Hello,

We make small table-top robots and sell them through dealers, who build them into test and assembly cells. We need a compact six-axis robot arm, 1,500 a year. The first ones go into phone drop testers, so please include an air-driven gripper.

The arm must carry 4 kg, hand included, and reach 600 mm from its vertical axis to the wrist centre. We want at least 400°/s on the first three axes and 500°/s on the wrist axes, 150° of turn each way at the base, and repeatability within 0.05 mm. A hard stop can put 200 N on the tool flange.

Cells are tight: no link may be wider than 220 mm. Two people lift the arm onto its table, so keep it under 32 kg with the gripper. It bolts to four M10 threads on a 150 mm square, and locates on two 6 mm pins 110 mm apart, on the line of the front bolts. The tool flange follows ISO 9409-1-31.5-4-M5.

Dealers fit their own hands. They need four 4 mm air lines and a nine-pin D-sub socket near the wrist, fed from the rear of the base, with nothing hanging along the arm on the way. Our controller stands apart and drives 200 V motors.

No axis may drop when power fails. An arm may also wait a year in a dealer's store, and must still know its position when it is switched on.

In the tester, the gripper takes a 71 mm wide phone that lies flat on a table, by its long edges, on 5 bar air. It must open within 0.1 s so that the phone falls cleanly. With the gripper on, the wrist must still bend 90° each way.

The work is indoors and dry, all day long.

Regards

---

**1. What 4 kg asks of each joint**

The payload weighs 39.2 N. I take its centre 40 mm in front of the flange. The need is for holding with the arm stretched level, except at J1, J4 and J6.

| Axis | Need, N·m | Rated / peak, N·m |
|---|---|---|
| J1 | acceleration only | 72 / 127 |
| J2 | about 55, with the arm's own weight (estimate) | 72 / 127 |
| J3 | about 23 (estimate) | 25 / 73 |
| J4 | 39.2 × 0.105 = 4.1 plus 0.3 for the wrist = 4.4, wrist bent | 7.8 / 23 |
| J5 | 4.1 plus 0.3 for the wrist = 4.4 | 4.8 / 12 |
| J6 | 39.2 × 0.075 = 2.9, load at the flange, 75 mm off axis | 4.8 / 12 |

The ratings are motor torque × ratio × 0.75, capped by the reducer. J3, for example, gives 0.48 × 70 × 0.75 = 25 N·m.

**2. Getting 600 mm without a long lever**

J2 stands 100 mm ahead of J1, and upper arm and forearm are 250 mm each: 100 + 250 + 250 = 600. With J2 on the J1 axis, the links would total 600 mm. The flange's lever about J2 would then grow from 565 to 665 mm, and the links would be heavier.

**3. Gearing without backlash**

One arcminute of play at J2 moves the flange by 565 × 0.00029 = 0.16 mm, three times the allowance. That rules out ordinary planetary gearboxes. Every axis gets a 50:1 strain wave reducer with a crossed-roller output bearing, and a toothed belt ahead of it. At J1 and J2 the belt adds 40:25, so 450°/s (75 rpm) needs 75 × 80 = 6,000 rpm at the motor.

**4. Keeping the shoulder under 220 mm**

A 400 W motor with brake and encoder is 66 + 26 + 18 = 110 mm long. In line with the J2 reducer, it would make the shoulder 69 + 110 + 99 = 278 mm wide. I lay it across the shoulder, beside the joint, and drive by belt. The width over the covers is 2 × (85 + 14) = 198 mm. J3 follows the same plan, with 150 W.

**5. A way through every joint for wires and air**

- **J1 and J4** have hollow reducers. A sleeve that turns with the output keeps the harness off the fast input shaft; its end bush leaves a way of 21 mm at J1 and 16 mm at J4. An in-line motor would block this way, so the J1 motor stands upright in the cable box behind the column.
- **J2 and J3** have solid-shaft reducers in the near cheek of a fork. The harness passes the far cheek through a trunnion with a 37 mm bore. A hollow reducer at J2 would be 110 mm across instead of 85, and 0.6 kg heavier.
- **J5 and J6** are crossed by none of the arm's own wires, because their motors sit in the forearm. Only the gripper's loop passes them, outside.

The trunnion's 6809 bearing floats on a wave washer, so that it does not fight the reducer's own bearing. Both bores of a fork are cut in one set-up.

The harness coils about J1 in the base and about J4 behind the elbow, which spreads the rotation over a long free length.

**6. A short wrist**

A 50 W motor is 78 mm long. In line behind the J6 reducer, and starting right at the J5 axis, it would put the payload's centre 78 + 17 + 5 + 40 = 140 mm from J5: 39.2 × 0.140 = 5.5 N·m, above the rated 4.8. Instead a belt runs in each cheek of the forearm. One drives J5. The other turns a shaft on the J5 axis, and a pair of 20-tooth mitre gears takes the drive to J6. The wrist body is 60 mm across and the flange 65 mm from J5.

**7. Hollow links at 1,500 a year**

The base and four links are A356 gravity die castings round sand cores, mostly with 4 mm walls. Pressure die casting needs cores that pull out, and these rooms are wider than their openings. The process asks for about 1° of draft outside, 2° in the wells, and 1 mm of stock on machined seats. Seats stand 1 mm proud, so that the cutter touches only them.

**8. Power off and long storage**

Every motor has a spring-applied brake and an absolute encoder. The 4 Ah cell feeds six encoders at 0.06 mA each: 4,000 / 0.36 = 11,100 h, or 15 months. The cell is changed with the controller on, so that the encoders keep their count.

**9. Taking and dropping a phone**

A bought gripper turns two jaws by a rack. With 270 N on the rack, each pad presses with 135 × 18.5 / 45.5 = 55 N, taken 4.5 mm from its lower edge. The pads are level at 71 mm. They taper by 5° to clear the table. The rack moves 11 mm at 150 mm/s, so its travel takes 0.073 s.

**Making**

- Wrist housing: A356, investment cast, bored and nickel plated.
- Covers: ABS V0, injection moulded, with 2 or 2.5 mm walls.
- J1 ring and disc, trunnions, input housings and shafts: C45 steel, turned, then drilled or milled.
- Tool flange and sleeves: 303 stainless steel, turned.
- Pulleys: 6061-T6 aluminium, turned, grooves milled.
- Motor plates and clamp discs: S235 steel, laser cut. Slots in the motor plates give 2 mm of belt take-up; at J1 two wide deck holes share the job.
- Base panels and cable plates: DC01 sheet, laser cut; the cable plates are bent.
- User plate on the forearm: 5052-H32 aluminium, laser cut and tapped.
- Hand adapter, finger bars and pads: 6061-T6, milled.
- Bought: motors, reducers, belts, bearings, mitre gears, seals, sockets, air fittings and gripper.

**Assembly and service**

1. Fit the J1 motor, then the ring with its reducer, the belt and the disc.
2. Bolt on the shoulder, and glue on its two J2 buffers.
3. Put the upper arm in its fork. Insert the reducer from the near side and the trunnion from the far side, then fit motor and belt.
4. Do the same with the elbow.
5. Fit the J4 drive and the forearm.
6. Build the wrist on the bench, slide it into the forearm and pin it from both sides. Shims set the mitre gears' backlash.
7. Fit boards and lamp, thread the harness, then add its housings.
8. Fit the wrist motors, panels, covers and hand.

The J2, J3 and wrist belts are reached by taking off side covers.

**Check against the brief**

- **4 kg:** met for holding at J2, J4 and J6, by calculation, with the load's centre on the flange's axis and up to 40 mm out; not yet shown at J3 and J5. The phone gripper holds its work about 140 mm out, so with it J5 carries a phone, not the full 4 kg. J3 and J5 have under a tenth in hand, on estimated weights and, at J5, a special reducer's assumed rating. The parts beyond J3 must be weighed, and the maker must confirm that rating. If J3 falls short, its belt can be geared down, as 514°/s is well above 400; if J5 does, the load's centre must sit nearer the flange. The J3 motor's heating and the J5 reducer's life must be tested.
- **600 mm reach:** met.
- **Speed:** met by the gearing, at 450, 450 and 514°/s, then 555, 555 and 720°/s; cycles with 4 kg to be tested. J5 and J6 at full speed together can slightly exceed 6,000 rpm, so the controller must limit the pair.
- **150° base turn:** met, 170°.
- **0.05 mm repeatability:** to be tested.
- **200 N at the flange:** met by calculation at J1 and J2, as a rare shock; not settled at J5, whose special reducer is in no table. Square to the wrist, it puts 200 × 0.065 = 13 N·m on J5, against a 12 peak. With the arm stretched, J2 sees 113 plus about 31 from the arm's own weight, and J1 sees 200 × 0.665 = 133 from the side, both against 127. Those peaks are for loads that repeat in every cycle. For a rare shock, makers' tables allow strain wave reducers of these sizes at least 1.7 times as much: 127 × 1.7 = 216 against 113 + 31 = 144, and 12 × 1.7 = 20 against 13 + 0.3 = 13.3 N·m. The makers must still confirm these shock limits, above all for the special at J5.
- **220 mm width:** met, 198 mm.
- **32 kg:** met by estimate, 27 + 1.2 = 28.2 kg; to be weighed.
- **Table face:** met, with 11 mm bolt holes on a 150 mm square and 6 mm pin holes 110 mm apart on the front bolts' line. One pin hole is a slot, which takes up pitch error.
- **Tool flange:** met. The bolt circle and the 20 mm centre bore, 6 mm deep, are the standard's, so a hand with the standard's spigot needs no adapter. The gripper's adapter plate has a spigot to match. On a 25 mm circle, the heads of the flange's own screws would come to 12.5 - 2.75 = 9.75 mm from the axis, inside the bore's 10. They stand on 28 mm instead, in pairs between the hand's threads, and both wrist reducers are tapped to suit.
- **Air and signals:** met, four lines and a nine-pin socket on top of the forearm, run inside the arm from the rear of the base.
- **200 V drive:** met, all six motors are 200 V types.
- **No drop on power failure:** a brake on every axis; holding to be tested.
- **One year in store:** met by calculation, 15 months.
- **71 mm phone on 5 bar:** met by calculation; grip to be tested.
- **Opening in 0.1 s:** not yet shown. The rack's travel takes 0.073 s; the valve's delay and the venting of about 2.6 m of tube come on top, and must be worked out, then tested with the tubes fitted. If they take too long, the gripper needs a quick-exhaust valve.
- **90° wrist bend with the gripper:** about 100°, as far as its hose loop follows; to be tested. The bare wrist bends 135°.
- **Indoors, all day:** to be tested, the harness above all.
- **1,500 a year:** the processes suit it; capacity to be confirmed.

Trade-offs, and what they leave open:

- The harness flexes hardest in its coil at J4, and will wear there first. A flex test must show its life before release; if that is too short, the coil must be longer.
- J4, J5 and J6 have no hard stops, only controller limits. An overrun at J4 could tear the harness, so that joint still needs a stop.
- The wrist reducers are specials, made flat for the 60 mm wrist.
- Heavy places in the base's foot, the upper arm's far cheek and the elbow's near hub may hold small voids; first castings will be sectioned, and places with voids cored out or chilled.

design.py (build123d, millimetres) builds the pieces and their assembly, and ends with product, the parts list, where each made piece names the folder of its shop programs. Its other words: bodies: what moves as one, the first standing still; joins: how the copies of a body hold; joints: a tree, each at 0 in the pose drawn; couples: gears, screws, belts and cables; order: each copy with the way it comes from, and how far; show: about six seconds of the product at work; stands: false if it is held, hung or bolted down; mounted: what a wall, door or bench holds; part_of: the larger machine; yearly: how many are made in a year; spec: the ratings, loads, sizes and flows of such a product; drives: what moves each axis; tools: tool points with their payload; harnesses: wires and cables with their ends, holds and runs, cut to length. Part 1 of 5:

FILE: design.py
"""Compact six-axis robot arm for 4 kg, with the air gripper of a drop tester.

Each link is drawn at the robot's zero (upper arm upright, forearm level): forward is -x, the belts of J2, J3 and J5
run on the near side (-y), the harness and the J6 belt on the far side.
"""

from collections import defaultdict, namedtuple
from contextlib import contextmanager
from functools import cache
from math import acos, cos, degrees, pi, radians, sin, sqrt, tan

from build123d import *


# ---------------------------------------------------------------- axes
POSE = {"J1": -90, "J2": -44, "J3": 7, "J4": 0, "J5": -53, "J6": 0}
RANGE = {"J1": (-170, 170), "J2": (-160, 65), "J3": (-51, 225), "J4": (-200, 200), "J5": (-135, 135), "J6": (-360, 360)}
SPEED = {"J1": 450, "J2": 450, "J3": 514, "J4": 555, "J5": 555, "J6": 720}
J2_AHEAD, J2_HEIGHT = 100, 320
UPPER_LENGTH, FORE_LENGTH, WRIST_LENGTH = 250, 250, 65

# ---------------------------------------------------------------- walls, fits and fasteners
WALL, COVER_WALL, THIN_WALL = 4, 2.5, 2
DRAFT, WELL_DRAFT = 1, 2
EDGE_GATE = (7, 1.2)  # width and height; the sloping side covers have a land for it on their rim
STOCK = 1  # on cast faces and bores that are machined
PAD = 1  # seats stand this far above a cast floor
FORK_PLAY = 2  # a side, between the cast faces of a link and its fork
LEAD_IN, EDGE_BREAK = 0.5, 0.3
SLIP, TIGHT = 0.04, 0.01  # play of a pilot, interference of a bearing's seats
SHRINK = 0.028  # interference of a ring that turns under load in aluminium: tight up to 80 C
PITCH = {3: 0.5, 4: 0.7, 5: 0.8, 6: 1, 8: 1.25, 10: 1.5}
CLEARANCE = {3: 3.4, 4: 4.5, 5: 5.5, 6: 6.6, 8: 9, 10: 11}
HEAD = {3: 5.5, 4: 7, 5: 8.5, 6: 10, 8: 13, 10: 16}  # ISO 4762
KEY = {3: 2.5, 4: 3, 5: 4, 6: 5, 8: 6, 10: 8}
SUNK_HEAD = 6.72  # ISO 10642 M3
WASHERS = {4: (4.3, 9, 0.8), 6: (6.4, 12, 1.6), 8: (8.4, 16, 1.6), 10: (10.5, 20, 2)}  # ISO 7089, 300 HV
LARGE_WASHERS = {3: (3.2, 9, 0.8), 4: (4.3, 12, 1.6)}  # DIN 9021; the M4 is DIN 7349
LOCK_WASHER, SHIM, SEAL_WASHER = (4.3, 8, 0.5), (6, 8, 0.5), (5, 7, 0.6)  # DIN 6798 A 4.3; chosen to set the bevels' backlash; for M5 ports
SEAL_SEAT = 0.5  # a sealing washer as squeezed
DOWEL = (5, 10)  # ISO 2338
DOWEL_SLOT = 0.6  # radial room of the reducer's dowel in the J1 disc, which its pilot alone centres
MARK = (4, 7, 1)  # the slots that line up across each joint at its zero: width, length and depth
BEARINGS = {"686": (6, 13, 5), "608": (8, 22, 7), "6001": (12, 28, 8), "6804": (20, 32, 7), "6805": (25, 37, 7), "6809": (45, 58, 7)}
WAVE_GAP, WAVE_FREE = 1.5, 2.6  # room for a wave washer, and its free height: squeezed 0.6 to 1.5 over the tolerances
WAVE_WASHERS = {"6805": (25.2, 28.6, 0.3, 3), "6809": (53, 57.4, 0.5, 4)}  # bore, outside, strip and waves, for 20 and 40 N on the ring that floats

# ---------------------------------------------------------------- motors, reducers and belts
Motor = namedtuple("Motor", "watts torque amps frame pcd m bolts pilot shaft shaft_length stator brake encoder cap grams")
MOTOR_400 = Motor(400, 1.27, 2.8, 60, 70, 4, 4, 50, 14, 24, 66, 26, 18, 46, (900, 280, 420, 100))
MOTOR_150 = Motor(150, 0.48, 1.4, 40, 46, 3, 4, 30, 8, 18, 68, 24, 16, 30, (440, 120, 190, 50))
MOTOR_50 = Motor(50, 0.16, 0.6, 40, 46, 3, 2, 30, 8, 12, 38, 24, 16, 30, (230, 70, 160, 40))
MOTOR_FLANGE, SOCKET_RISE, PLUG_ROOM, FLAT = 5, 1, 10, 0.5

Reducer = namedtuple("Reducer", "name ratio d length nose out_d bore race case_pcd case_m case_n out_pcd out_m out_n cup wave shaft hollow grams mean peak")  # mean and repeated peak torque in N m
HOLLOW_25 = Reducer("25H", 50, 110, 40, 2.5, 80, 25, 16, 100, 4, 8, 62, 6, 6, 64, (25, 34), 38, 30, (1130, 620, 320), 72, 127)
CUP_25 = Reducer("25", 50, 85, 46, 2.5, 58, 0, 14, 77, 3, 16, 42, 6, 8, 62, (33, 43), 10, 0, (830, 430, 220), 72, 127)
CUP_20 = Reducer("20", 50, 70, 38, 5, 45, 0, 12, 62, 3, 8, 34, 5, 6, 49, (26, 35), 10, 0, (470, 240, 125), 44, 73)
HOLLOW_17 = Reducer("17H", 50, 80, 30, 2.5, 56, 20, 12, 72, 3, 6, 42, 4, 6, 46, (17, 24), 30, 25, (520, 230, 150), 18, 23)
FLAT_14 = Reducer("14", 50, 55, 17, 0.5, 35, 22, 7, 48, 3, 4, 28, 3, 8, 34, (10, 15), 6, 0, (190, 50, 35), 4.8, 12)  # an 11 mm flat gear set on a thin bearing, built for the 60 mm wrist
CASE_SCREWS = {"25H": (40, 6), "25": (35, 5.5), "20": (25, 4.5), "17H": (30, 6), "14": (16, 4.5)}  # length, and how much of it is in the thread
WRIST_JOURNAL = FLAT_14.shaft - 0.025  # bonded in its bearings, whose play a press fit would take up
SLEEVE_LIP, SLEEVE_PAST, END_BUSH = (4, 1.5), 6, (5, 3)  # the bush on a sleeve's free end: its grip, and the radius of its lip
CORD, CORD_GROOVE, PLUG_RING = 1.5, (2, 1.2), 5.5  # O-rings, squeezed 20%
PILOT_DEPTH, WAVE_NOSE, NIP = 2, 2, 0.3  # a shaft ends short by the nip, so that its end screw clamps what it carries
SPIGOT = (24, 4)  # centres the output of J2 and J3 in a bore that is cut in line with the support bearing's seat

Belt = namedtuple("Belt", "name pitch width back cord depth root tip")  # the groove's depth and radii by ISO 13050, type H
HTD_5M, HTD_3M = Belt("HTD 5M", 5, 9, 1.6, 0.57, 2.16, 1.56, 0.5), Belt("HTD 3M", 3, 6, 1.2, 0.38, 1.28, 0.91, 0.3)
GROOVE_FLANK = 7
RIM, RIM_RISE = 1, 1.5  # a pulley's flange; the two of a belt have it on opposite sides
FLANGE_HUB, WRIST_SPACER = (14, 4), 0.5  # the wrist's belts have both flanges at the motor, which leaves the driven pulleys 2 under the covers

# teeth: motor pulley, driven pulley, belt; gap: from the motor's face to the teeth; ears: the plate's slots, about the motor
Drive = namedtuple("Drive", "motor reducer belt pulley teeth gap plate ears")
DRIVES = {
    "J1": Drive(MOTOR_400, HOLLOW_25, HTD_5M, "Large", (25, 40, 69), 8, 4, [(37, 0), (36.5, -27), (-36.5, -27)]),
    "J2": Drive(MOTOR_400, CUP_25, HTD_5M, "Large", (25, 40, 78), 12, 4, [(0, 38), (-38, 0), (0, -38)]),
    "J3": Drive(MOTOR_150, CUP_20, HTD_5M, "J3", (20, 28, 86), 8.5, 3, [(-32, 0), (0, -32)]),
    "J4": Drive(MOTOR_50, HOLLOW_17, HTD_3M, "J4", (37, 48, 75), 5, 3, [(0, 29), (0, -29)]),
    "J5": Drive(MOTOR_50, FLAT_14, HTD_3M, "Wrist", (27, 34, 98), 5, 3, [(37.5, 6), (0, -30)]),  # its circular spline is the output, so this reducer gives 51:1
    "J6": Drive(MOTOR_50, FLAT_14, HTD_3M, "Wrist", (27, 27, 123), 5, 3, [(4, -26.5), (-4, 26.5)]),
}
WRIST_AXES, EFFICIENCY = ("J5", "J6"), 0.75
EAR_R, TAPPED_EAR_R, TAKE_UP, WINDOW_PLAY = 6.5, 4.5, 2, {60: 1.5, 40: 1}  # by frame: what is left round a motor at the ends of the take-up
UNDER_EARS, DECK_GRIP = DRIVES["J1"].ears[1:], 10  # their heads hang under the deck, where a key reaches them from behind the connector plate
J1_TOE, DECK_PADS = (-14, 46), [(32, 44, -33, 7), (-32, -38, -33, -21)]  # the toe bears the belt's tilting moment; the pads are milled from the rear
BEVEL_MODULE, BEVEL_TEETH, BEVEL_PLAY, BEVEL_HUB = 1, 20, 0.05, 16
BEVEL_FRONT, BEVEL_BACK, BEVEL_MOUNT = 7, 11, 18  # from the apex
BEVEL_SEAT = BEVEL_MOUNT + SHIM[2]
BEVEL_FLANK = [(0.52, -1.2), (0.785, -0.02), (1.42, 1.1)]  # half a tooth space at the heel, in modules: root, pitch, past the tip

# ---------------------------------------------------------------- base
FOOT, FOOT_HEIGHT, FOOT_CORNER, FOOT_RECESS, FOOT_HOLES, FOOT_DOWELS, FOOT_SLOT = 180, 15, 15, 12, 150, 110, (6, 8)
FOOT_SEAT, FOOT_PAD_D, FOOT_PAD_EDGE = 12.5, 21, 66.5  # the pads under the washers, milled from the side as far as the cable box
FOOT_POCKET, FOOT_GRIP = (61, 61, 8), FOOT_SEAT + WASHERS[10][2]
COLUMN_D, COLUMN_TOP, COLUMN_BORE, COLUMN_LIP = 160, 167, 124, 15
SIDE_PAD_Y, SIDE_PAD_Z, SIDE_PAD, SIDE_PAD_HOLES, SIDE_PAD_BLEND = 77, 154, (90, 18), 75, 3
SIDE_DOWEL_BOSS = (14, 10)  # across, and deep from the pad's face: keeps its dowel hole blind
BOX_START, BOX_END, BOX_HALF, BOX_TOP, BOX_FLOOR = 40, 155, 66, 159, 6.5
BOX_EAVES = [(BOX_HALF, 114, 10), (52, BOX_TOP - 1, 7)]
PANEL, PANEL_SCREWS = 3, [(58, 10, -45), (43, 148, 60), (-43, 148, 120), (-58, 10, -135)]
SUB_PLATE_AT, SUB_PLATE_D, SUB_PLATE_PCD, SUB_PLATE_HOLE, SUB_PLATE_THICK = (-15, 58), 94, 85, 76, 4
INLETS, INLET_THREAD, INLET_LENGTH, INLET_CABLE = [(-34, 58), (4, 58)], 25, 37.5, 14
BASE_AIR, EXHAUST_AT, EXHAUST_HOLE = [(48, 41 + 19 * k) for k in range(4)], (37, 22), 20
UNION_THREAD, UNION_SPAN = 12, (-14, 18)  # a one-piece bulkhead union, from the panel's outer face
USER_SOCKET_AT, RELEASE_SOCKET_AT, SOCKET_PLATE, SOCKET_SHEET = (25, 122), (-21, 122), (57, 24, 3), 1.5
D_SUB_PLAY, D_SUB_REAR, D_SUB_POSTS = 0.4, 7, {9: PANEL, 15: PANEL + SOCKET_SHEET}
D_SUB_HEADERS = {9: ("JST PHD 2x5", (12.2, 5.4)), 15: ("JST PHD 2x8", (18.2, 5.4))}  # the harness plugs in behind each socket
HATCH, HATCH_DEPTH, HATCH_SHEET = [(0, 0, 86), (90, -19, 38)], 2.5, 2
HATCH_SCREWS = [(-80, 0), (0, 80), (0, -80), (98, 18)]
CAP_HOLE, CAP_BOSS, CAP_SCALLOP = 14, 34, 30
RING_TOP, RING_BORE, RING_PCD, RING_SPIGOT = 184, 86, 142, 4
COLLAR_D, COLLAR_BORE, COLLAR_GAP = 126, 119, 1  # stands still round the disc, and has the fixed zero mark
DISC_D, DISC_FLOOR, DISC_PILOT, DISC_DISH, DISC_BORE = COLLAR_BORE - 2 * COLLAR_GAP, 7, 84, 78, 34
J1_FACE, J1_MOTOR_BEARING, J1_DECK = 180, -11, 117
J1_STOP_RADII, J1_STOP_BEARING, STOP_POST = (72, 77), 45, (26, 224)  # two M8 heads on washers overlap by 6.7 and meet at 170.8 degrees
BASE_TIE, STOP_BOSS_R = (72, 42, 24), 9

# ---------------------------------------------------------------- shoulder
SHOULDER_BOTTOM, SHOULDER_FLOOR, SHOULDER_TOP = 196.5, 204, 302
SHOULDER_FRONT, SHOULDER_REAR, SHOULDER_HALF = -68, 79, 61
SHOULDER_PLAN = [(SHOULDER_REAR, 22, 40), (58, SHOULDER_HALF, 8), (SHOULDER_FRONT, SHOULDER_HALF, 0)]
SHOULDER_BROW = [(-6, SHOULDER_TOP, 10), (-53, 275, 10), (SHOULDER_FRONT - 1, 241, 0)]
LEAN, SEAM, COVER_HEIGHT = 39, 85, 14
SHOULDER_CHEEK = [(0, 0, 60), (54, -74, -30), (88, -11, 40), (120, 0, 47.5), (88, 11, 40), (54, 74, -30)]
CHEEK_WEB, CHEEK_WEB_THICK = [(20, -53, 0), (100, -46.5, 0), (76, 46, 0), (34, 46, 0)], 5  # spans the waist of each cheek, on its inner side
SHOULDER_SCREWS = [(0, 51, 90), (0, -51, -90), (120, 41.5, 85), (120, -41.5, -85)]
LID_START, LID_SCREWS = 5, [(13, 52, 90), (13, -52, -90), (85, 0, 0)]
LID_FRONT, LID_LIP = 3, 4  # the top cover's front edge, and the land behind it
LID_ROOM_PLAN = [(x, y, r and max(r, 20)) for x, y, r in SHOULDER_PLAN]  # its corners are rounder inside
LID_RIDGE = [(SHOULDER_REAR + 2, 265, 0), (58, 286, 8), (27, SHOULDER_TOP, 8)]
NOTCH_X, NOTCH_WIDTH, NOTCH_TOP = -COLLAR_D / 2, 20, 229
SHOULDER_BOLTS = [(-17, 47.5), (-17, -47.5), (28, 41), (47, 17), (47, -17), (28, -41)]  # spot facer and key reach the first two by holes under the rear buffer
BUFFER, BUFFER_PLACES = (20, 110, 6), [(-16.5, 292.5, 30), (-58.5, 253.5, 65)]  # the J2 stops, and their seats' x, z and slope
FRONT_BOLT_SEAT, REAR_BOLT_SEAT = SHOULDER_FLOOR - 2, SHOULDER_FLOOR + PAD  # the front pair is sunk to clear the J2 motor
SPOT_FACE, SHOULDER_DOWEL = 14, (-50, 0)
SHOULDER_TAPS = [(48, 213), (48, 253)]
J2_SEAT, J2_MOTOR_ROLL = 69, 28
SHOULDER_WINDOW, SHOULDER_TIE_Z = (-2, 215, 36, 22), 224
BOARD_SIZE, BOARD_HOLES, BOARD_THICK = (42, 26), 34, 1.6
SHOULDER_BOARDS, BOARD_POST_TOP = [(45, -22), (45, 22)], 230
CELL_AT, CELL_D, CELL_LENGTH, CELL_CLIP = (38, -51, 250), 18.5, 50.5, 20  # on a ledge just under the top cover

# ---------------------------------------------------------------- upper arm
BARREL_R, BARREL_HALF = 60, SHOULDER_HALF - FORK_PLAY
UPPER_CHEEK = [(0, UPPER_LENGTH, 50), (-347.5, 195, -300), (50, 135, 100), (-8, 103.5, 42), (8, 103.5, 42), (-50, 135, 100), (347.5, 195, -300)]
UPPER_SCREWS = [(42, UPPER_LENGTH, 0), (-42, UPPER_LENGTH, 180), (42, 130, 0), (-42, 130, 180)]
UPPER_TAPS_X, UPPER_TAPS_Y, FRONT_TAP, REAR_TAPS = 51, 76, 108, (222, 140)  # the user's M4 holes
FORK_HALF, CROTCH = 68, 130
CHEEK_POCKET = (9, 156, 48, 30)  # evens out the wall at the root of the far cheek
FORK_GAP = [(60, CROTCH, 25), (FORK_HALF, 200, 100), (FORK_HALF, 320, 0)]
SCOOP_SIZE, SCOOP_TIPS = (65, 119), [(-52, 71), (52, 85)]
J2_STOP_HOLES, J3_LUG = [(-41, 64), (41, 64)], (24, 51, 64, 8)
J3_SEAT, J3_MOTOR_X, J3_MOTOR_ROLL = 76, 2, 225
TRUNNION_WALL, TRUNNION_PILOT, TRUNNION_FLANGE, TRUNNION_PCD, TRUNNION_BORE = 6, 59, (73, 3), 66, 37
TRUNNION_FLARE = 8  # lets the harness sweep into the bore
UPPER_WINDOW, PLUG_WINDOW, UPPER_TIE = (6, 88.5, 60, 27), (-8, 98, 32, 46), (22, 100)  # the J3 motor's sockets face the second window
INPUT_HOUSINGS = {"J2": (108, 90, 97, 6), "J3": (89, 72, 80, 5)}  # across, over the flats, bolt circle, thickness
INPUT_BOLTS, INPUT_SCREWS, INPUT_HUB = (15, 50, 130, 165, 195, 230, 310, 345), {"J2": (5, 14), "J3": (4, 12)}, 36  # a dowel stands at 0 degrees
WEBS = {"J2": 8, "J3": 6, "J4": 8}  # the walls that these reducers are bolted to
CLAMP_DISCS, CLAMP_SHEET, OUTPUT_SCREWS = {"J2": 52.6, "J3": 44, "J4": 49.4}, 2, {"J2": 20, "J3": 16, "J4": 16}  # steel under the heads of the output screws, and their length

# ---------------------------------------------------------------- elbow
ELBOW_FRONT, ELBOW_SEAM, ELBOW_REAR, ELBOW_TOP, ELBOW_KEEL = -63, 53, 86, 61.5, -76
ELBOW_SECTION = [(0, ELBOW_KEEL, 0), (42, -75, 7), (44, -48, 4), (55, -40, 7), (58, -22, 30), (58, 12, 30), (53, 47, 8), (23, 61, 10), (0, ELBOW_TOP, 0)]
ELBOW_SIDE = [(-70, -44, 0), (-27, -80, 0), (70, -80, 0), (70, 66, 0), (-28, 66, 0), (-70, 45, 0)]
ELBOW_HUB_D, ELBOW_HUB_Y, ELBOW_NOSE = 96, FORK_HALF - FORK_PLAY, 6
HEAD_SIDE, HEAD_BEVEL = [(-77, 7, 0), (-55, 24, 10), (-25, 33, 6), (18, 33, 6), (64, 4, 0)], (42, 60, 20)
HEAD_SCREWS = [(45, 41, 40), (-45, 41, 140), (35, -67, -45), (-35, -67, -135)]
J3_STOP_R, J3_STOP_BEARINGS, J3_SPARE_STOP, J3_STOP_SEAT = 58, (154, 200), 135, 56
TOP_PAD_X, TOP_PAD, TOP_PAD_HOLES = 0, 36, 25
KEEL_COVER_X, KEEL_SEAT, KEEL_COVER, KEEL_WINDOW, KEEL_HOLES = 6, -73, (64, 72, 6), (52, 46, 5), (52, 60)
LAMP_AT, LAMP_HEIGHT, LAMP_PAD = (36, 25), 10, 20
J4_MARK = 48  # the floor of its two slots
J4_FACE, J4_MOTOR_FACE, J4_WALL_BORE = -65, -13, 54
ELBOW_WEB, ELBOW_WEB_EDGE, ELBOW_TIE_Y, ELBOW_BOARD = (43, 48), 22, 33, (-16, 34)

# ---------------------------------------------------------------- forearm
FORE_REAR, FORE_TIP, FORE_HALF_HEIGHT, FORE_SEAM, FORE_RIM = -66, -285, 46, 43, 3
FORE_NOSE = [(-178, FORE_HALF_HEIGHT, 15), (-215, 31, 100), (FORE_TIP, 31, 30)]
FORE_DROP = [(FORE_REAR, 39, 4), (-108, 39, 30), (-142, FORE_HALF_HEIGHT, 30)]
FORE_SCREWS = [(-281, 0, 180), (-240, 27, 90), (-240, -27, -90), (-181, 40, 105), (-181, -40, -105), (-71, 0, 0)]
FORE_COVER, FORE_BULGE, BULGE_FOOT, BULGE_TOP = 4.5, 12.5, (-184, -62, 51), (-169, -73, 33)
COVER_RIB, RIB_GAP = (-225, 1, 1.4, 14), 0.5  # between the belt's runs: a cover that is pushed in stands on it, clear of the pulley
SLOT_END, SLOT_HALF, WRIST_HALF, FORK_BOSS_D = -177, 32, 30, 50
FORE_FLOOR, FORE_MOTOR_SEAT, FORE_ROOM_HALF, FORE_BACK = 36, 31.5, 26, -73
J5_MOTOR_BEARING, J6_MOTOR_BEARING, FORE_PLUG, BUSH_D, BUSH_BORE = 11, -7.7, 50, 22, 13.5
BUSH_WAY = [(-34, 0, 0), (0, 0, -19), (0, 100, 0)]  # through the J6 motor's window
FORE_LEAD_WAY = (-134, -86, -3, 13)  # joins the windows of the two motors
HOOD_FRONT, HOOD_TOP, HOOD_HALF, HOOD_EAVES, HOOD_RIDGE = -97, 65, 41, 52, 22
HOOD_AIR, HOOD_SOCKET_Z, HOOD_SCREWS = [(-26, 44.5), (-22, 54.5), (22, 54.5), (26, 44.5)], 54.5, [(-35, 50.5), (35, 50.5)]
USER_PLATE = 8  # tapped through, for a fitting from each side
TROUGH_HALF, TROUGH_FLOOR, TROUGH_RAMP = 31.5, 39, (-136, -121)  # the forearm's top dips to the user plate
FORE_TAPS, FORE_TAPS_Y = [(-FORE_LENGTH, 31), (81 - FORE_LENGTH, FORE_HALF_HEIGHT)], 39

# ---------------------------------------------------------------- wrist
WRIST_D, WRIST_BAND, WRIST_NECK, HEAD_BACK, GEAR_ROOM = 60, (61, 26), (30, 45), -34, 32
FLANGE_THICK, TOOL_PCD, TOOL_PILOT = 5, 31.5, 20  # bolt circle and centre bore of ISO 9409-1-31.5-4-M5
CARTRIDGE_FLANGE, J5_CARTRIDGE_D, J6_CARTRIDGE_D, J6_CARTRIDGE_PCD, J6_CARTRIDGE_PILOT = 2.5, 37, 45, 37, 29
J5_HUB_LENGTH, PINION_BOLTS, PINION_SINK = 12, (29, 4), 0.2  # the pinion's housing lies this far under the reducer's seat
PINION_HOUSING_D, PINION_FLANGE_D, GREASE_PLUG = 22, 38, (8, 12)
PLUG_SEAT = WRIST_BAND[0] / 2 - 0.7  # a spot face
PLUG_GROOVE = (GREASE_PLUG[0] - 2 * CORD_GROOVE[1], -8 - CORD_GROOVE[0], -8)  # floor, from and to

# ---------------------------------------------------------------- cable plate and earth screws
TIE_SHEET, TIE_FOOT, TIE_LEG, TIE_NECK, TIE_HOLES = 1.5, (22, 14), 24, 10, (12, 9.5)
TIE_AT, TIE_RISE, EARTH_BOSS = 16, 8, 9

# ---------------------------------------------------------------- hand, from the flange's face
ADAPTER, ADAPTER_PILOT, GRIPPER_BODY, GRIPPER_BOLTS = (64, 52, 10), 3, (56, 48, 63), (40, 38)
JAW_PIVOT, JAW_HUB_R, JAW_WIDTH, CLEVIS_WIDTH, PINION_R = (28, 98), 15, 16, 28, 18.5
JAW_RAISED, RACK_STROKE, RACK_TIP, PISTON = 30, 11, 125, (32, 49, 68)  # the pads close from 106 to 64 apart, and are level at 71, a phone's width
FINGER_OFFSET, FINGER_SPAN, FINGER_THICK, FINGER_SCREWS = 26, (-6, 142), 11, (8, 22)
PAD_SPAN, PAD_THICK, PAD_SCREWS, FINGER_SINK = (9, 62), 13, (32, 52), 4.5
PAD_TAPER, PAD_SEAT, FACING = 5, 4, 1.5  # the taper clears the table when the fingers pass level
GRIPPER_PORTS, PORT_DEPTH, RACK_SPEED = [(-13.5, 38), (-13.5, 68)], 8.5, 150
LOOP_CLIP, LOOP_CLIP_Z = (8.6, 1.6, 9.5, 11), 45  # a P-clip's bore, band, width and reach from its screw; the gripper's hole for one


# ================================================================ sketches and features
X, Y, Z = Vector(1, 0, 0), Vector(0, 1, 0), Vector(0, 0, 1)
CUT, KEEP = Mode.SUBTRACT, Mode.INTERSECT
SIDES = (-1, 1)
Feature = namedtuple("Feature", "kind spots way sizes")
FEATURES = []  # the machined features, in the order drawn; the machine programs are written from them


def polar(r, angle):
    return r * cos(radians(angle)), r * sin(radians(angle))


def bolt_circle(pcd, count, first=None):
    """Evenly spaced points, which straddle the x axis unless the first one's angle is given."""
    return [polar(pcd / 2, (180 / count if first is None else first) + 360 * k / count) for k in range(count)]


def output_bolts(reducer):
    """The threads of a reducer's output; the wrist's stand in pairs, between the hand's four threads."""
    if reducer is FLAT_14:
        return [polar(reducer.out_pcd / 2, 90 * k + side * 18) for k in range(reducer.out_n // 2) for side in SIDES]
    return bolt_circle(reducer.out_pcd, reducer.out_n)


def grid(wide, high, x=0, y=0):
    return [(x + i * wide / 2, y + j * high / 2) for i in SIDES for j in SIDES]


def on(plane, points, height=0):
    """Points of a plane, in space."""
    return [plane.from_local_coords((p[0], p[1], height)) for p in points]


def at_y(y, points):
    return on(Plane.XZ, points, -y)


def symmetric(half):
    """The corners of a whole outline from those of its right half."""
    return half + [(-x, y, r) for x, y, r in reversed(half) if x]


def wrap(circles, inset=0):
    """Tangent lines and arcs, anticlockwise round circles (x, y, r); a negative radius is a hollow."""
    rounds = [(Vector(x, y), r - inset) for x, y, r in circles]
    spans = []
    for (a, ra), (b, rb) in zip(rounds, rounds[1:] + rounds[:1]):
        out = (b - a).normalized().rotate(Axis.Z, -degrees(acos((ra - rb) / (b - a).length)))
        spans.append((a + out * ra, b + out * rb))
    with BuildSketch() as sketch:
        with BuildLine():
            for (start, end), (following, _) in zip(spans, spans[1:] + spans[:1]):
                Line(start, end)
                if (following - end).length > 1e-6:
                    TangentArc(end, following, tangent=end - start)
        make_face()
    return sketch.sketch


def outline(corners, inset=0):
    """A polygon with rounded corners (x, y, r), anticlockwise."""
    points, circles = [Vector(x, y) for x, y, _ in corners], []
    for k, (_, _, r) in enumerate(corners):
        before = Z.cross((points[k] - points[k - 1]).normalized())
        after = Z.cross((points[(k + 1) % len(points)] - points[k]).normalized())
        hand = 1 if before.cross(after).Z > 0 else -1
        radius = hand * max(r - hand * inset, 1) if r else 0
        centre = points[k] + (before + after) * ((inset + radius) / (1 + before.dot(after)))
        circles.append((centre.X, centre.Y, radius))
    return wrap(circles)


def discs(d, points=((0, 0),)):
    with BuildSketch() as sketch:
        with Locations(*[p[:2] for p in points]):
            Circle(d / 2)
    return sketch.sketch


def oblong(x, y, wide, high, r=0):
    return outline([(x + i * wide / 2, y + j * high / 2, r) for i, j in ((-1, -1), (1, -1), (1, 1), (-1, 1))])


def between(x0, x1, y0, y1, r=0):
    return oblong((x0 + x1) / 2, (y0 + y1) / 2, abs(x1 - x0), abs(y1 - y0), r)


def tongues(screws, r, reach=14):
    """A round-ended tongue from each screw (x, y, heading) out through the nearest wall."""
    with BuildSketch() as sketch:
        for x, y, heading in screws:
            with Locations(Pos(x, y) * Rot(Z=heading) * Pos(reach / 2, 0)):
                SlotCenterToCenter(reach, 2 * r)
    return sketch.sketch


def prism(sketch, plane, start, end, draft=0, mode=Mode.ADD):
    """Extrudes a sketch along a plane's normal; with draft it narrows toward the end."""
    solid = extrude(sketch, abs(end - start), dir=Z, taper=draft, mode=Mode.PRIVATE)
    add(plane.offset(start) * (solid if end > start else solid.mirror(Plane.XY)), mode=mode)


def across(sketch, y0, y1, draft=0, mode=Mode.ADD):
    """Extrudes a side view from y0 to y1."""
    prism(sketch, Plane.XZ, -y0, -y1, draft, mode)


def parted(sketch, half, mode=Mode.ADD):
    """Extrudes a side view both ways from the die's parting plane, with draft."""
    solid = extrude(sketch, half, dir=Z, taper=DRAFT, mode=Mode.PRIVATE)
    add(Plane.XZ * (solid + solid.mirror(Plane.XY)), mode=mode)


def spun(profile, mode=Mode.ADD):
    """Revolves points (r, z) about z."""
    with BuildSketch(Plane.XZ) as section:
        Polygon(*profile, align=None)
    return revolve(section.sketch, Axis.Z, mode=mode)


def stepped(steps, start=0):
    """The points (r, z) of steps (diameter, length)."""
    points = []
    for d, length in steps:
        points += [(d / 2, start), (d / 2, start + length)]
        start += length
    return points


def turned(outside, inside=(), start=0, edge=EDGE_BREAK, flare=0):
    """A turned body from steps (diameter, length) along z, its outer corners chamfered; flare is a larger chamfer at the bore's upper mouth."""
    skin = stepped(outside, start)
    corners = [Vector(p) for p in skin + (stepped(inside, start) or [(0, start), (0, skin[-1][1])])[::-1]]
    profile = []
    for k, corner in enumerate(corners):
        before, after = corner - corners[k - 1], corners[(k + 1) % len(corners)] - corner
        if corner.X and before.cross(after).Z > 0 and min(before.length, after.length) > 2.5 * edge:
            size = flare if flare and k == len(skin) else edge
            profile += [corner - before.normalized() * size, corner + after.normalized() * size]
        else:
            profile.append(corner)
    contoured([(p.X, p.Y) for p in profile])


def contoured(profile):
    FEATURES.append(Feature("turn", [], Z, {"profile": profile}))
    spun(profile)


def sunk(kind, spots, way, profile, **sizes):
    """Cuts a round feature (r, depth) at each spot; way points out of the metal."""
    spots = [Vector(s) for s in spots]
    FEATURES.append(Feature(kind, spots, Vector(way), sizes))
    closed = [(0, profile[0][1]), *profile] + [(0, profile[-1][1])] * bool(profile[-1][0])
    tool = spun([(r, -depth) for r, depth in closed], Mode.PRIVATE)
    add([Plane(s, z_dir=way) * tool for s in spots], mode=CUT)


def drill_point(d, depth):
    return [(d / 2, depth), (0, depth + d / 2 * tan(radians(20)))]


def drilled(spots, way, d, depth):
    sunk("drill", spots, way, [(d / 2, 0), *drill_point(d, depth)], d=d, depth=depth)


def tapped(spots, way, m, depth):
    core, deep = round(m - PITCH[m] + 0.01, 1), depth + 2.5 * PITCH[m]
    sunk("tap", spots, way, [(m / 2, 0), (m / 2, depth), (core / 2, depth), *drill_point(core, deep)], d=m, depth=depth, core=core, deep=deep)


def tapped_through(spots, way, m, thick):
    tapped(spots, way, m, thick + 2 * PITCH[m])


def reamed(spots, way, d, depth):
    core, deep = d - 0.2, depth + 1
    sunk("ream", spots, way, [(d / 2, 0), (d / 2, depth), (core / 2, depth), *drill_point(core, deep)], d=d, depth=depth, core=core, deep=deep)


def counterbored(spots, way, d, depth):
    sunk("counterbore", spots, way, [(d / 2, 0), (d / 2, depth)], d=d, depth=depth)


def countersunk(spots, way, thick):
    drilled(spots, way, CLEARANCE[3], thick)
    sunk("countersink", spots, way, [(SUNK_HEAD / 2, 0), (0, SUNK_HEAD / 2)], d=SUNK_HEAD, depth=SUNK_HEAD / 2)


def bored(spot, way, d, depth):
    """A bored seat with its lead-in."""
    sunk("bore", [spot], way, [(d / 2 + LEAD_IN, 0), (d / 2, LEAD_IN), (d / 2, depth)], d=d, depth=depth)


def line_bored(spot, way, d, depth):
    """A seat that is bored from behind, through the seat that it must be in line with and in the same set-up."""
    sunk("line bore", [spot], way, [(d / 2 + LEAD_IN, 0), (d / 2, LEAD_IN), (d / 2, depth)], d=d, depth=depth)


def slotted(start, end, way, d, depth):
    """A milled slot between two centres; it is open above its face."""
    start, end, way = Vector(start), Vector(end), Vector(way)
    FEATURES.append(Feature("slot", [start, end], way, {"d": d, "depth": depth}))
    prism(tongues([(0, 0, 0)], d / 2, (end - start).length), Plane(start, x_dir=end - start, z_dir=way), -depth, 2 * d, mode=CUT)


def marked(edge, inward, way, length=MARK[1], depth=MARK[2]):
    """A zero mark that runs in from a link's edge."""
    edge, r = Vector(edge), MARK[0] / 2
    slotted(edge - inward * r, edge + inward * (length - r), way, MARK[0], depth)


def flatted(d, z0, z1):
    """The flat on a shaft's end that a set screw or a D-bore drives by."""
    FEATURES.append(Feature("flat", [], X, {"d": d, "from": z0, "to": z1}))
    prism(between(d / 2 - FLAT, d, -d, d), Plane.XY, z0, z1, mode=CUT)


# ================================================================ where the drives lie, each in the link that carries it
def centres(axis):
    """The distance between an axis's pulleys at which its stock belt is tight."""
    drive = DRIVES[axis]
    small, large, belt = (n * drive.belt.pitch for n in drive.teeth)
    free = (belt - (small + large) / 2) / 4
    return free + sqrt(free**2 - ((large - small) / pi) ** 2 / 8)


def side_plane(x, y, z, roll=0):
    """A plane on the near or far side that faces outward."""
    dx, dz = polar(1, roll)
    return Plane((x, y, z), x_dir=(dx, 0, dz), z_dir=(0, y, 0))


def wrist_motor(axis, bearing, side, roll):
    x, z = polar(centres(axis), bearing)
    return side_plane(x - FORE_LENGTH, side * FORE_MOTOR_SEAT, z, roll)


CHEEK = Pos(-J2_AHEAD, J2_HEIGHT) * Rot(Z=-LEAN)
J2_MOTOR_AT = (CHEEK * Pos(centres("J2"), 0)).position
MOTOR_SEAT = {  # the motor's face: z along its shaft, x toward its sockets
    "J1": Plane((*polar(centres("J1"), J1_MOTOR_BEARING), J1_DECK), x_dir=Y, z_dir=Z),
    "J2": side_plane(J2_MOTOR_AT.X, -J2_SEAT, J2_MOTOR_AT.Y, J2_MOTOR_ROLL),
    "J3": side_plane(J3_MOTOR_X, -J3_SEAT, UPPER_LENGTH - centres("J3"), J3_MOTOR_ROLL),
    "J4": Plane((J4_MOTOR_FACE, 0, -centres("J4")), x_dir=Z, z_dir=-X),
    "J5": wrist_motor("J5", J5_MOTOR_BEARING, -1, 0),
    "J6": wrist_motor("J6", J6_MOTOR_BEARING, 1, 90),
}
INPUT_SEAT = {"J2": side_plane(-J2_AHEAD, -J2_SEAT, J2_HEIGHT, -LEAN), "J3": side_plane(0, -J3_SEAT, UPPER_LENGTH, 90)}
TRUNNION_SEAT = {"J2": side_plane(-J2_AHEAD, SHOULDER_HALF + TRUNNION_WALL, J2_HEIGHT, -LEAN), "J3": side_plane(0, FORK_HALF + TRUNNION_WALL, UPPER_LENGTH)}
REDUCER_SEAT = {  # the output's face: z toward the input
    "J1": Plane((0, 0, J1_FACE), x_dir=X, z_dir=-Z),
    "J2": INPUT_SEAT["J2"].offset(-CUP_25.length),
    "J3": INPUT_SEAT["J3"].offset(-CUP_20.length),
    "J4": Plane((J4_FACE, 0, 0), x_dir=Y, z_dir=X),
    "J5": Plane((0, -WRIST_HALF, 0), x_dir=X, z_dir=Y),
    "J6": Plane((FLANGE_THICK - WRIST_LENGTH, 0, 0), x_dir=Z, z_dir=X),
}
TIE_SEAT = {  # a cable plate's foot: y along the foot, z along the leg
    "base": Plane(BASE_TIE, x_dir=-Y, z_dir=X),
    "shoulder": Plane((SHOULDER_WINDOW[0], TRUNNION_SEAT["J2"].origin.Y + TIE_SHEET, SHOULDER_TIE_Z - TIE_SHEET), x_dir=X, z_dir=-Y),
    "upper arm": Plane((UPPER_TIE[0], TRUNNION_SEAT["J3"].origin.Y + TIE_SHEET, UPPER_TIE[1] - TIE_SHEET), x_dir=X, z_dir=-Y),
    "elbow": Plane((ELBOW_WEB[1] + TIE_SHEET, ELBOW_TIE_Y, ELBOW_WEB_EDGE - 2 - TIE_SHEET), x_dir=-Y, z_dir=-X),
}
EARTH_SEAT = {  # a milled boss for each link's earth screw: the wire leaves along x
    "base": Plane((BOX_END - 12, 55, 24), x_dir=-Y, z_dir=X),
    "shoulder": side_plane(20, TRUNNION_SEAT["J2"].origin.Y, 254, -90),
    "upper arm": side_plane(-22, TRUNNION_SEAT["J3"].origin.Y, 148, -80),
    "elbow": Plane((ELBOW_SEAM, 14, 48), x_dir=Y.rotate(Axis.X, -20), z_dir=X),
    "forearm": side_plane(-79.5, -FORE_MOTOR_SEAT, -32, 90),
}
TIE_SCREWS = [(side * TIE_HOLES[0] / 2, TIE_HOLES[1]) for side in SIDES]
BOARD_SEAT = {
    "battery": Plane((*SHOULDER_BOARDS[0], BOARD_POST_TOP), x_dir=Y, z_dir=Z),
    "shoulder": Plane((*SHOULDER_BOARDS[1], BOARD_POST_TOP), x_dir=Y, z_dir=Z),
    "elbow": Plane((ELBOW_WEB[1] + 3, *ELBOW_BOARD), x_dir=Y, z_dir=X),
}
BOARD_SCREWS = [(side * BOARD_HOLES / 2, 0) for side in SIDES]
LID_SEAT = Plane((LID_START, 0, SHOULDER_TOP), x_dir=X.rotate(Axis.Y, LEAN), z_dir=Z.rotate(Axis.Y, LEAN))
BUFFER_SEATS = [Plane((x, 0, z), x_dir=X.rotate(Axis.Y, -slope), z_dir=Z.rotate(Axis.Y, -slope)) for x, z, slope in BUFFER_PLACES]
HEAD_SEAT = Plane.YZ.offset(ELBOW_SEAM)
KEEL_COVER_SEAT = Plane((KEEL_COVER_X, 0, KEEL_SEAT), x_dir=X, z_dir=-Z)
KEEL_SCREWS = grid(*KEEL_HOLES)
PANEL_SEAT = Plane.YZ.offset(BOX_END)
HOOD_SEAT = Plane((HOOD_FRONT, 0, 0), x_dir=-Y, z_dir=-X)
J5_CARTRIDGE_SEAT, J6_CARTRIDGE_SEAT = (side_plane(-FORE_LENGTH, side * FORE_FLOOR, 0) for side in SIDES)
J5_BOLTS = output_bolts(FLAT_14)
J6_BOLTS = J5_BOLTS[:4] + J5_BOLTS[6:]  # the tool's dowel stands where the other pair would be
RING_STOP, SHOULDER_STOP = (polar(r, J1_STOP_BEARING + turn) for r, turn in zip(J1_STOP_RADII, (0, 180)))


def ears(axis, height=0):
    return on(MOTOR_SEAT[axis], DRIVES[axis].ears, height)


def side_view(spots):
    return [(p.X, p.Z) for p in spots]


def input_bolts(axis):
    return [polar(INPUT_HOUSINGS[axis][2] / 2, angle) for angle in INPUT_BOLTS]


def input_dowel(axis):
    return [(INPUT_HOUSINGS[axis][2] / 2, 0)]


def output_dowel(reducer):
    return [((reducer.out_d - DOWEL[0]) / 2 - 2, 0)]


def tooth_width(axis):
    return DRIVES[axis].belt.width + 1


def pulley_length(axis):
    return tooth_width(axis) + (WRIST_SPACER if axis in WRIST_AXES else 2 * RIM)


def driven_seat(axis):
    """The driven pulley's place, in the link that carries the motor."""
    motor = MOTOR_SEAT[axis]
    shaft = {"J5": J5_CARTRIDGE_SEAT, "J6": J6_CARTRIDGE_SEAT}.get(axis, REDUCER_SEAT[axis])
    x, y, _ = motor.to_local_coords(shaft.origin)
    return Plane(motor.from_local_coords((x, y, DRIVES[axis].gap + tooth_width(axis))), x_dir=shaft.x_dir, z_dir=-motor.z_dir)


def belt_span(axis):
    """From a motor to its driven pulley, on the motor's face."""
    x, y, _ = MOTOR_SEAT[axis].to_local_coords(driven_seat(axis).origin)
    return Vector(x, y)


def motor_window(axis, start, end, mode=Mode.ADD):
    """The way through a wall for a motor over its take-up, and for its sockets; the wrist's motors go in with their plugs on."""
    motor, slide = DRIVES[axis].motor, belt_span(axis).normalized() * TAKE_UP
    size = motor.frame + 2 * WINDOW_PLAY[motor.frame]
    opening = oblong(0, 0, round(size + abs(slide.X), 1), round(size + abs(slide.Y), 1), motor.m + 1 + WINDOW_PLAY[motor.frame])
    if motor is not MOTOR_150:
        opening += between(0, size / 2 + SOCKET_RISE + (PLUG_ROOM if axis in WRIST_AXES else 1), -10, 10, 2)
    prism(opening, MOTOR_SEAT[axis], start, end, mode=mode)


def well(sketch, screws, boss_r, rim, floor):
    """The drafted hollow of a cheek, less the bosses of its cover's screws."""
    with BuildPart() as hollow:
        across(sketch, rim, floor, WELL_DRAFT)
        across(tongues(screws, boss_r), floor, rim, DRAFT, CUT)
    return hollow.part


def cored(d):
    return discs(d - 2 * STOCK)


def pivot_seats(axis, half_width):
    """What the links in the forks of J2 and J3 share: the spot-faced web for the reducer's output, and the H7 seat in which the support bearing floats."""
    reducer, output, web = DRIVES[axis].reducer, side_plane(0, REDUCER_SEAT[axis].origin.Y, 0), WEBS[axis]
    _, outside, width = BEARINGS["6809"]
    counterbored([output.offset(reducer.nose - 1).origin], -Y, reducer.out_d + 1, reducer.nose - 1)
    counterbored([output.offset(-web - STOCK).origin], Y, CLAMP_DISCS[axis] + 0.4, STOCK)
    line_bored(output.origin, -Y, SPIGOT[0], web + LEAD_IN)
    drilled(on(output, bolt_circle(reducer.out_pcd, reducer.out_n)), -Y, CLEARANCE[reducer.out_m], web + 1)
    reamed(on(output, output_dowel(reducer)), -Y, DOWEL[0], web + 1)
    bored((0, half_width, 0), Y, outside + SLIP / 2, width + WAVE_GAP)


def reducer_cup(axis, half_width):
    """The cast cup round the reducer of J2 or J3, taken out of a link's room."""
    across(discs(DRIVES[axis].reducer.d + 4 + 2 * WALL), -half_width, REDUCER_SEAT[axis].origin.Y + WEBS[axis] + STOCK, mode=CUT)


def reducer_well(axis, half_width):
    reducer = DRIVES[axis].reducer
    across(discs(reducer.d + 5), -half_width, REDUCER_SEAT[axis].origin.Y - reducer.nose + 1, WELL_DRAFT, CUT)


# ================================================================ base
def box_section(bottom=0, inset=0):
    return outline(symmetric([(BOX_HALF, bottom, 0), *BOX_EAVES, (0, BOX_TOP, 0)]), inset)


def deck_pads():
    return Sketch() + [between(*pad) for pad in DECK_PADS]


def base_room():
    """The inside of column and cable box, with the motor's deck and heat wall and a full wall behind each side pad."""
    motor, half = MOTOR_SEAT["J1"].origin, MOTOR_400.frame / 2
    with BuildPart() as room:
        prism(discs(COLUMN_D - 2 * WALL), Plane.XY, 0, COLUMN_TOP - COLUMN_LIP)
        prism(box_section(BOX_FLOOR - WALL, WALL), Plane.YZ, BOX_START, BOX_END + 5)
        deck = between(motor.X - half - 22, motor.X + half + 5, -80, 80) - between(motor.X - half - 2, 200, motor.Y - half - 2, motor.Y + half + 2, 4)
        prism(deck, Plane.XY, J1_DECK - PAD - 7, J1_DECK - PAD, mode=CUT)
        prism(discs(10, [J1_TOE]) + deck_pads(), MOTOR_SEAT["J1"], -2, STOCK, mode=CUT)
        prism(discs(16, UNDER_EARS) - between(-half - 2, half + 2, -40, 40), MOTOR_SEAT["J1"], -DECK_GRIP, -PAD, mode=CUT)
        across(between(motor.X - half - 10, motor.X + 19, J1_DECK - MOTOR_400.stator, J1_DECK - PAD), motor.Y - half - 2, motor.Y - half - 2 - WALL, mode=CUT)
        prism(tongues(PANEL_SCREWS, 5.5), Plane.YZ, BOX_END - 12, BOX_END + 5, mode=CUT)
        prism(tongues([(0, 0, 180)], EARTH_BOSS / 2), EARTH_SEAT["base"], -13, STOCK, mode=CUT)
        prism(between(BASE_TIE[1] - 12, BOX_HALF, 0, BASE_TIE[2]), Plane.YZ, BASE_TIE[0] - 6, BASE_TIE[0], mode=CUT)
        for side in SIDES:
            across(discs(16, [(x * SIDE_PAD_HOLES / 2, SIDE_PAD_Z) for x in SIDES]), side * 55, side * SIDE_PAD_Y, mode=CUT)
            across(oblong(0, SIDE_PAD_Z, SIDE_PAD[0], SIDE_PAD[1] + 2 * WALL), side * (SIDE_PAD_Y - WALL), side * SIDE_PAD_Y, mode=CUT)
            across(discs(SIDE_DOWEL_BOSS[0], [(0, SIDE_PAD_Z)]), side * (SIDE_PAD_Y - SIDE_DOWEL_BOSS[1]), side * SIDE_PAD_Y, mode=CUT)
            across(oblong(FOOT_HOLES / 2, 20, 20, 40), side * (BOX_HALF - WALL - 2), side * BOX_HALF, mode=CUT)
        prism(cored(COLUMN_BORE), Plane.XY, COLUMN_TOP - COLUMN_LIP, COLUMN_TOP + 5)
        prism(wrap(HATCH, HATCH[0][2] - COLUMN_D / 2 + WALL), Plane.XY, 0, BOX_FLOOR)
        prism(wrap(HATCH, -0.5), Plane.XY, -5, HATCH_DEPTH)
    return room.part


def column(stock):
    """The column, with the side pads blended into it."""
    pad_bottom = SIDE_PAD_Z - SIDE_PAD[1] / 2
    with BuildPart() as trim:
        for face, top in ((SIDE_PAD_Y, pad_bottom), (SIDE_PAD_Y + stock, COLUMN_TOP + 5)):
            prism(oblong(0, 0, FOOT, 2 * FOOT) - oblong(0, 0, FOOT, 2 * face), Plane.XY, 0, top)
        prism(discs(COLUMN_D), Plane.XY, 0, pad_bottom, mode=CUT)
    with BuildPart() as body:
        prism(discs(COLUMN_D), Plane.XY, 0, COLUMN_TOP + stock)
        parted(oblong(0, SIDE_PAD_Z, SIDE_PAD[0] + 3, SIDE_PAD[1] + 3, 3), FOOT / 2)
        fillet([e for e in body.edges(Select.NEW) if e.geom_type != GeomType.CIRCLE], SIDE_PAD_BLEND)
        add(trim.part, mode=CUT)
    return body.part

def base_casting(stock=0):
    cap = tuple(ears("J1")[0])
    with BuildPart() as base:
        parted(between(-FOOT / 2, FOOT / 2, -5, FOOT_HEIGHT), FOOT / 2)
        prism(oblong(0, 0, FOOT + 1, FOOT, FOOT_CORNER), Plane.XY, -stock, FOOT_HEIGHT + 1, mode=KEEP)
        for x, y in grid(FOOT, FOOT):
            prism(oblong(x, y, *FOOT_POCKET), Plane.XY, FOOT_RECESS, FOOT_HEIGHT, mode=CUT)
        add(column(stock))
        prism(discs(COLUMN_D + 8), Plane.XY, FOOT_HEIGHT - 2, FOOT_HEIGHT + 4, 40)
        prism(box_section(-stock), Plane.YZ, BOX_START, BOX_END + stock)
        prism(discs(CAP_BOSS, [cap]), Plane.XY, BOX_TOP - 2, BOX_TOP + 1)
        prism(discs(CAP_SCALLOP, [cap]), Plane.XY, BOX_TOP + 1, COLUMN_TOP + 5, mode=CUT)
        with Locations(*[(FOOT_HOLES / 2, side * FOOT_HOLES / 2, FOOT_RECESS) for side in SIDES]):
            Cone(11.5, 8.5, 30, align=(Align.CENTER, Align.CENTER, Align.MIN), mode=CUT)
        prism(discs(FOOT_PAD_D, grid(FOOT_HOLES, FOOT_HOLES)) - oblong(0, 0, FOOT, 2 * FOOT_PAD_EDGE), Plane.XY, FOOT_RECESS, FOOT_SEAT + stock)
        flank = FOOT_SEAT - FOOT_RECESS  # at 45 degrees, so that the milled pads have no square edge
        prism(discs(FOOT_PAD_D + 2 * flank, grid(FOOT_HOLES, FOOT_HOLES)) - oblong(0, 0, FOOT, 2 * (FOOT_PAD_EDGE - flank)), Plane.XY, FOOT_RECESS, FOOT_SEAT, 45)
        add(base_room(), mode=CUT)
    return base.part


def make_base():
    cap = ears("J1")[0]
    with BuildPart() as base:
        add(base_casting())
        drilled(grid(FOOT_HOLES, FOOT_HOLES), -Z, CLEARANCE[10], FOOT_HEIGHT)
        reamed([(-FOOT_HOLES / 2, FOOT_DOWELS / 2)], -Z, FOOT_SLOT[0], 8)
        slotted(*((-FOOT_HOLES / 2, (side * (FOOT_SLOT[1] - FOOT_SLOT[0]) - FOOT_DOWELS) / 2) for side in SIDES), -Z, FOOT_SLOT[0], 8)
        tapped(on(Plane.XY, HATCH_SCREWS, HATCH_DEPTH), -Z, 3, 6)
        bored((0, 0, COLUMN_TOP), Z, COLUMN_BORE, COLUMN_LIP + 1)
        tapped(on(Plane.XY, bolt_circle(RING_PCD, 8), COLUMN_TOP), Z, 6, 11)
        counterbored([(cap.X, cap.Y, BOX_TOP + 1)], Z, CAP_HOLE, 8)
        counterbored(on(MOTOR_SEAT["J1"], [J1_TOE], STOCK), Z, 12, STOCK)
        prism(deck_pads(), MOTOR_SEAT["J1"], 0, STOCK, mode=CUT)
        tapped_through([cap], Z, 4, 8)
        for level, thick in ((-J1_DECK, BOX_FLOOR), (-DECK_GRIP, DECK_GRIP)):  # drill and driver come up through the floor
            drilled(on(MOTOR_SEAT["J1"], UNDER_EARS, level), -Z, 4 + TAKE_UP, thick + 1)
        tapped(on(PANEL_SEAT, PANEL_SCREWS), X, 4, 8)
        counterbored([EARTH_SEAT["base"].offset(STOCK).origin], X, EARTH_BOSS + 3, STOCK)
        tapped([EARTH_SEAT["base"].origin], X, 4, 9)
        tapped_through(on(TIE_SEAT["base"], TIE_SCREWS), X, 3, 6)
        for side in SIDES:
            tapped([(x * SIDE_PAD_HOLES / 2, side * SIDE_PAD_Y, SIDE_PAD_Z) for x in SIDES], Y * side, 8, 16)
            reamed([(0, side * SIDE_PAD_Y, SIDE_PAD_Z)], Y * side, 6, 5)
    return base.part


# ================================================================ shoulder
def shoulder_plan(inset=0, corners=SHOULDER_PLAN):
    return outline([(x, -y, r) for x, y, r in reversed(corners)] + corners, inset)


def shoulder_side(inset=0):
    return outline([(SHOULDER_FRONT - 1, 180, 0), (100, 180, 0), (100, SHOULDER_TOP, 0), *SHOULDER_BROW], inset)


def shoulder_screws():
    return [(*tuple((CHEEK * Pos(u, v)).position)[:2], heading - LEAN) for u, v, heading in SHOULDER_SCREWS]


def shoulder_room():
    """The inside of the shoulder, with the posts of its boards and battery."""
    posts = [tuple(p) for name in ("battery", "shoulder") for p in on(BOARD_SEAT[name], BOARD_SCREWS)]
    with BuildPart() as room:
        prism(shoulder_plan(WALL), Plane.XY, SHOULDER_FLOOR, SHOULDER_TOP)
        across(shoulder_side(WALL), -SEAM, SEAM, mode=KEEP)
        prism(between(-80, NOTCH_X + WALL, -NOTCH_WIDTH / 2 - WALL, NOTCH_WIDTH / 2 + WALL, 6), Plane.XY, SHOULDER_FLOOR, NOTCH_TOP + WALL, mode=CUT)
        motor_window("J2", SHOULDER_HALF - WALL - J2_SEAT, -MOTOR_400.stator - 2)
        for buffer_seat in BUFFER_SEATS:
            prism(oblong(0, 0, BUFFER[0] + 2 * WALL, 2 * SHOULDER_HALF), buffer_seat, -WALL, WALL, mode=CUT)
        prism(tongues(LID_SCREWS, 6, 20), LID_SEAT, 5, -11, mode=CUT)
        prism(oblong(*(v + STOP_BOSS_R - 15 for v in SHOULDER_STOP), 30, 30, STOP_BOSS_R), Plane.XY, SHOULDER_FLOOR, STOP_POST[1], mode=CUT)
        prism(discs(8, posts[::3]) + wrap([(x, y, 4) for x, y, _ in posts[1:3]]), Plane.XY, SHOULDER_FLOOR, BOARD_POST_TOP, DRAFT, CUT)
        prism(tongues([(*CELL_AT[:2], -90)], 5), Plane.XY, CELL_AT[2] - 9, CELL_AT[2], mode=CUT)
        for side in SIDES:
            across(discs(10, SHOULDER_TAPS), side * (SHOULDER_HALF - 11), side * SHOULDER_HALF, mode=CUT)
        prism(wrap([(0, 0, 20), (0, 20, 16)]), Plane.XY, SHOULDER_BOTTOM, SHOULDER_FLOOR)
        prism(discs(SPOT_FACE - 1, SHOULDER_BOLTS[2:]), Plane.XY, SHOULDER_FLOOR, REAR_BOLT_SEAT + STOCK, mode=CUT)
        prism(cored(DISC_PILOT), Plane.XY, SHOULDER_BOTTOM - 5, SHOULDER_BOTTOM + PILOT_DEPTH - LEAD_IN)
    return room.part


def shoulder_casting(stock=0):
    far_seat = TRUNNION_SEAT["J2"].origin.Y
    with BuildPart() as post:
        prism(discs(STOP_POST[0], [SHOULDER_STOP]), Plane.XY, SHOULDER_BOTTOM - stock, STOP_POST[1])
        fillet(post.edges().group_by(Axis.Z)[-1], 8)
    with BuildPart() as shoulder:
        prism(shoulder_plan(), Plane.XY, SHOULDER_BOTTOM - stock, SHOULDER_TOP + 1)
        across(shoulder_side(), -SEAM, SEAM, mode=KEEP)
        split(bisect_by=LID_SEAT, keep=Keep.BOTTOM)
        add(post.part)
        for side, seat in ((-1, J2_SEAT), (1, far_seat)):
            across(CHEEK * wrap(SHOULDER_CHEEK), side * SHOULDER_HALF, side * (SEAM + stock), DRAFT)
            across(CHEEK * outline(CHEEK_WEB), side * SHOULDER_HALF, side * (SHOULDER_HALF + CHEEK_WEB_THICK), DRAFT)
            add(well(CHEEK * wrap(SHOULDER_CHEEK, WALL), shoulder_screws(), 5, side * (SEAM + STOCK), side * (seat - PAD)), mode=CUT)
        across(CHEEK * input_housing_outline("J2", 1) + discs(10, side_view(ears("J2"))), PAD - J2_SEAT, -J2_SEAT - stock)
        across(CHEEK * discs(TRUNNION_FLANGE[0]) + oblong(SHOULDER_WINDOW[0], SHOULDER_TIE_Z + 7, *TIE_FOOT, 2), far_seat - PAD, far_seat + stock)
        prism(discs(EARTH_BOSS), EARTH_SEAT["shoulder"], -PAD, stock)
        add(shoulder_room(), mode=CUT)
        prism(between(-NOTCH_WIDTH / 2, NOTCH_WIDTH / 2, SHOULDER_BOTTOM - 5, NOTCH_TOP, 3), Plane.YZ, NOTCH_X, SHOULDER_FRONT - 1, mode=CUT)
        for buffer_seat in BUFFER_SEATS:
            prism(oblong(0, 0, BUFFER[0] + 1, BUFFER[1] + 2, 2), buffer_seat, 0, BUFFER[2], mode=CUT)
        motor_window("J2", -PAD, SHOULDER_HALF - WALL - J2_SEAT - 1, CUT)
        across(oblong(*SHOULDER_WINDOW, 6), SHOULDER_HALF - WALL, far_seat + 2, mode=CUT)
        across(CHEEK * cored(CUP_25.d), -SHOULDER_HALF, -SEAM, mode=CUT)
        across(CHEEK * cored(TRUNNION_PILOT), SHOULDER_HALF, SEAM, mode=CUT)
    return shoulder.part


def fork_seats(axis, near_wall, link):
    """What the forks of J2 and J3 share: the seats and threads of reducer, motor, trunnion, cable plate and earth screw."""
    bored(INPUT_SEAT[axis].origin, -Y, DRIVES[axis].reducer.d, near_wall + LEAD_IN)
    tapped_through(on(INPUT_SEAT[axis], input_bolts(axis)), -Y, INPUT_SCREWS[axis][0], near_wall)
    reamed(on(INPUT_SEAT[axis], input_dowel(axis)), -Y, DOWEL[0], near_wall + 1)
    tapped(ears(axis), -Y, 4, 7.5)
    line_bored(TRUNNION_SEAT[axis].origin, Y, TRUNNION_PILOT, TRUNNION_WALL + LEAD_IN)
    tapped_through(on(TRUNNION_SEAT[axis], bolt_circle(TRUNNION_PCD, 4)), Y, 3, TRUNNION_WALL)
    tapped(on(TIE_SEAT[link], TIE_SCREWS, TIE_SHEET), Y, 3, 7)
    tapped([EARTH_SEAT[link].origin], Y, 4, 9)
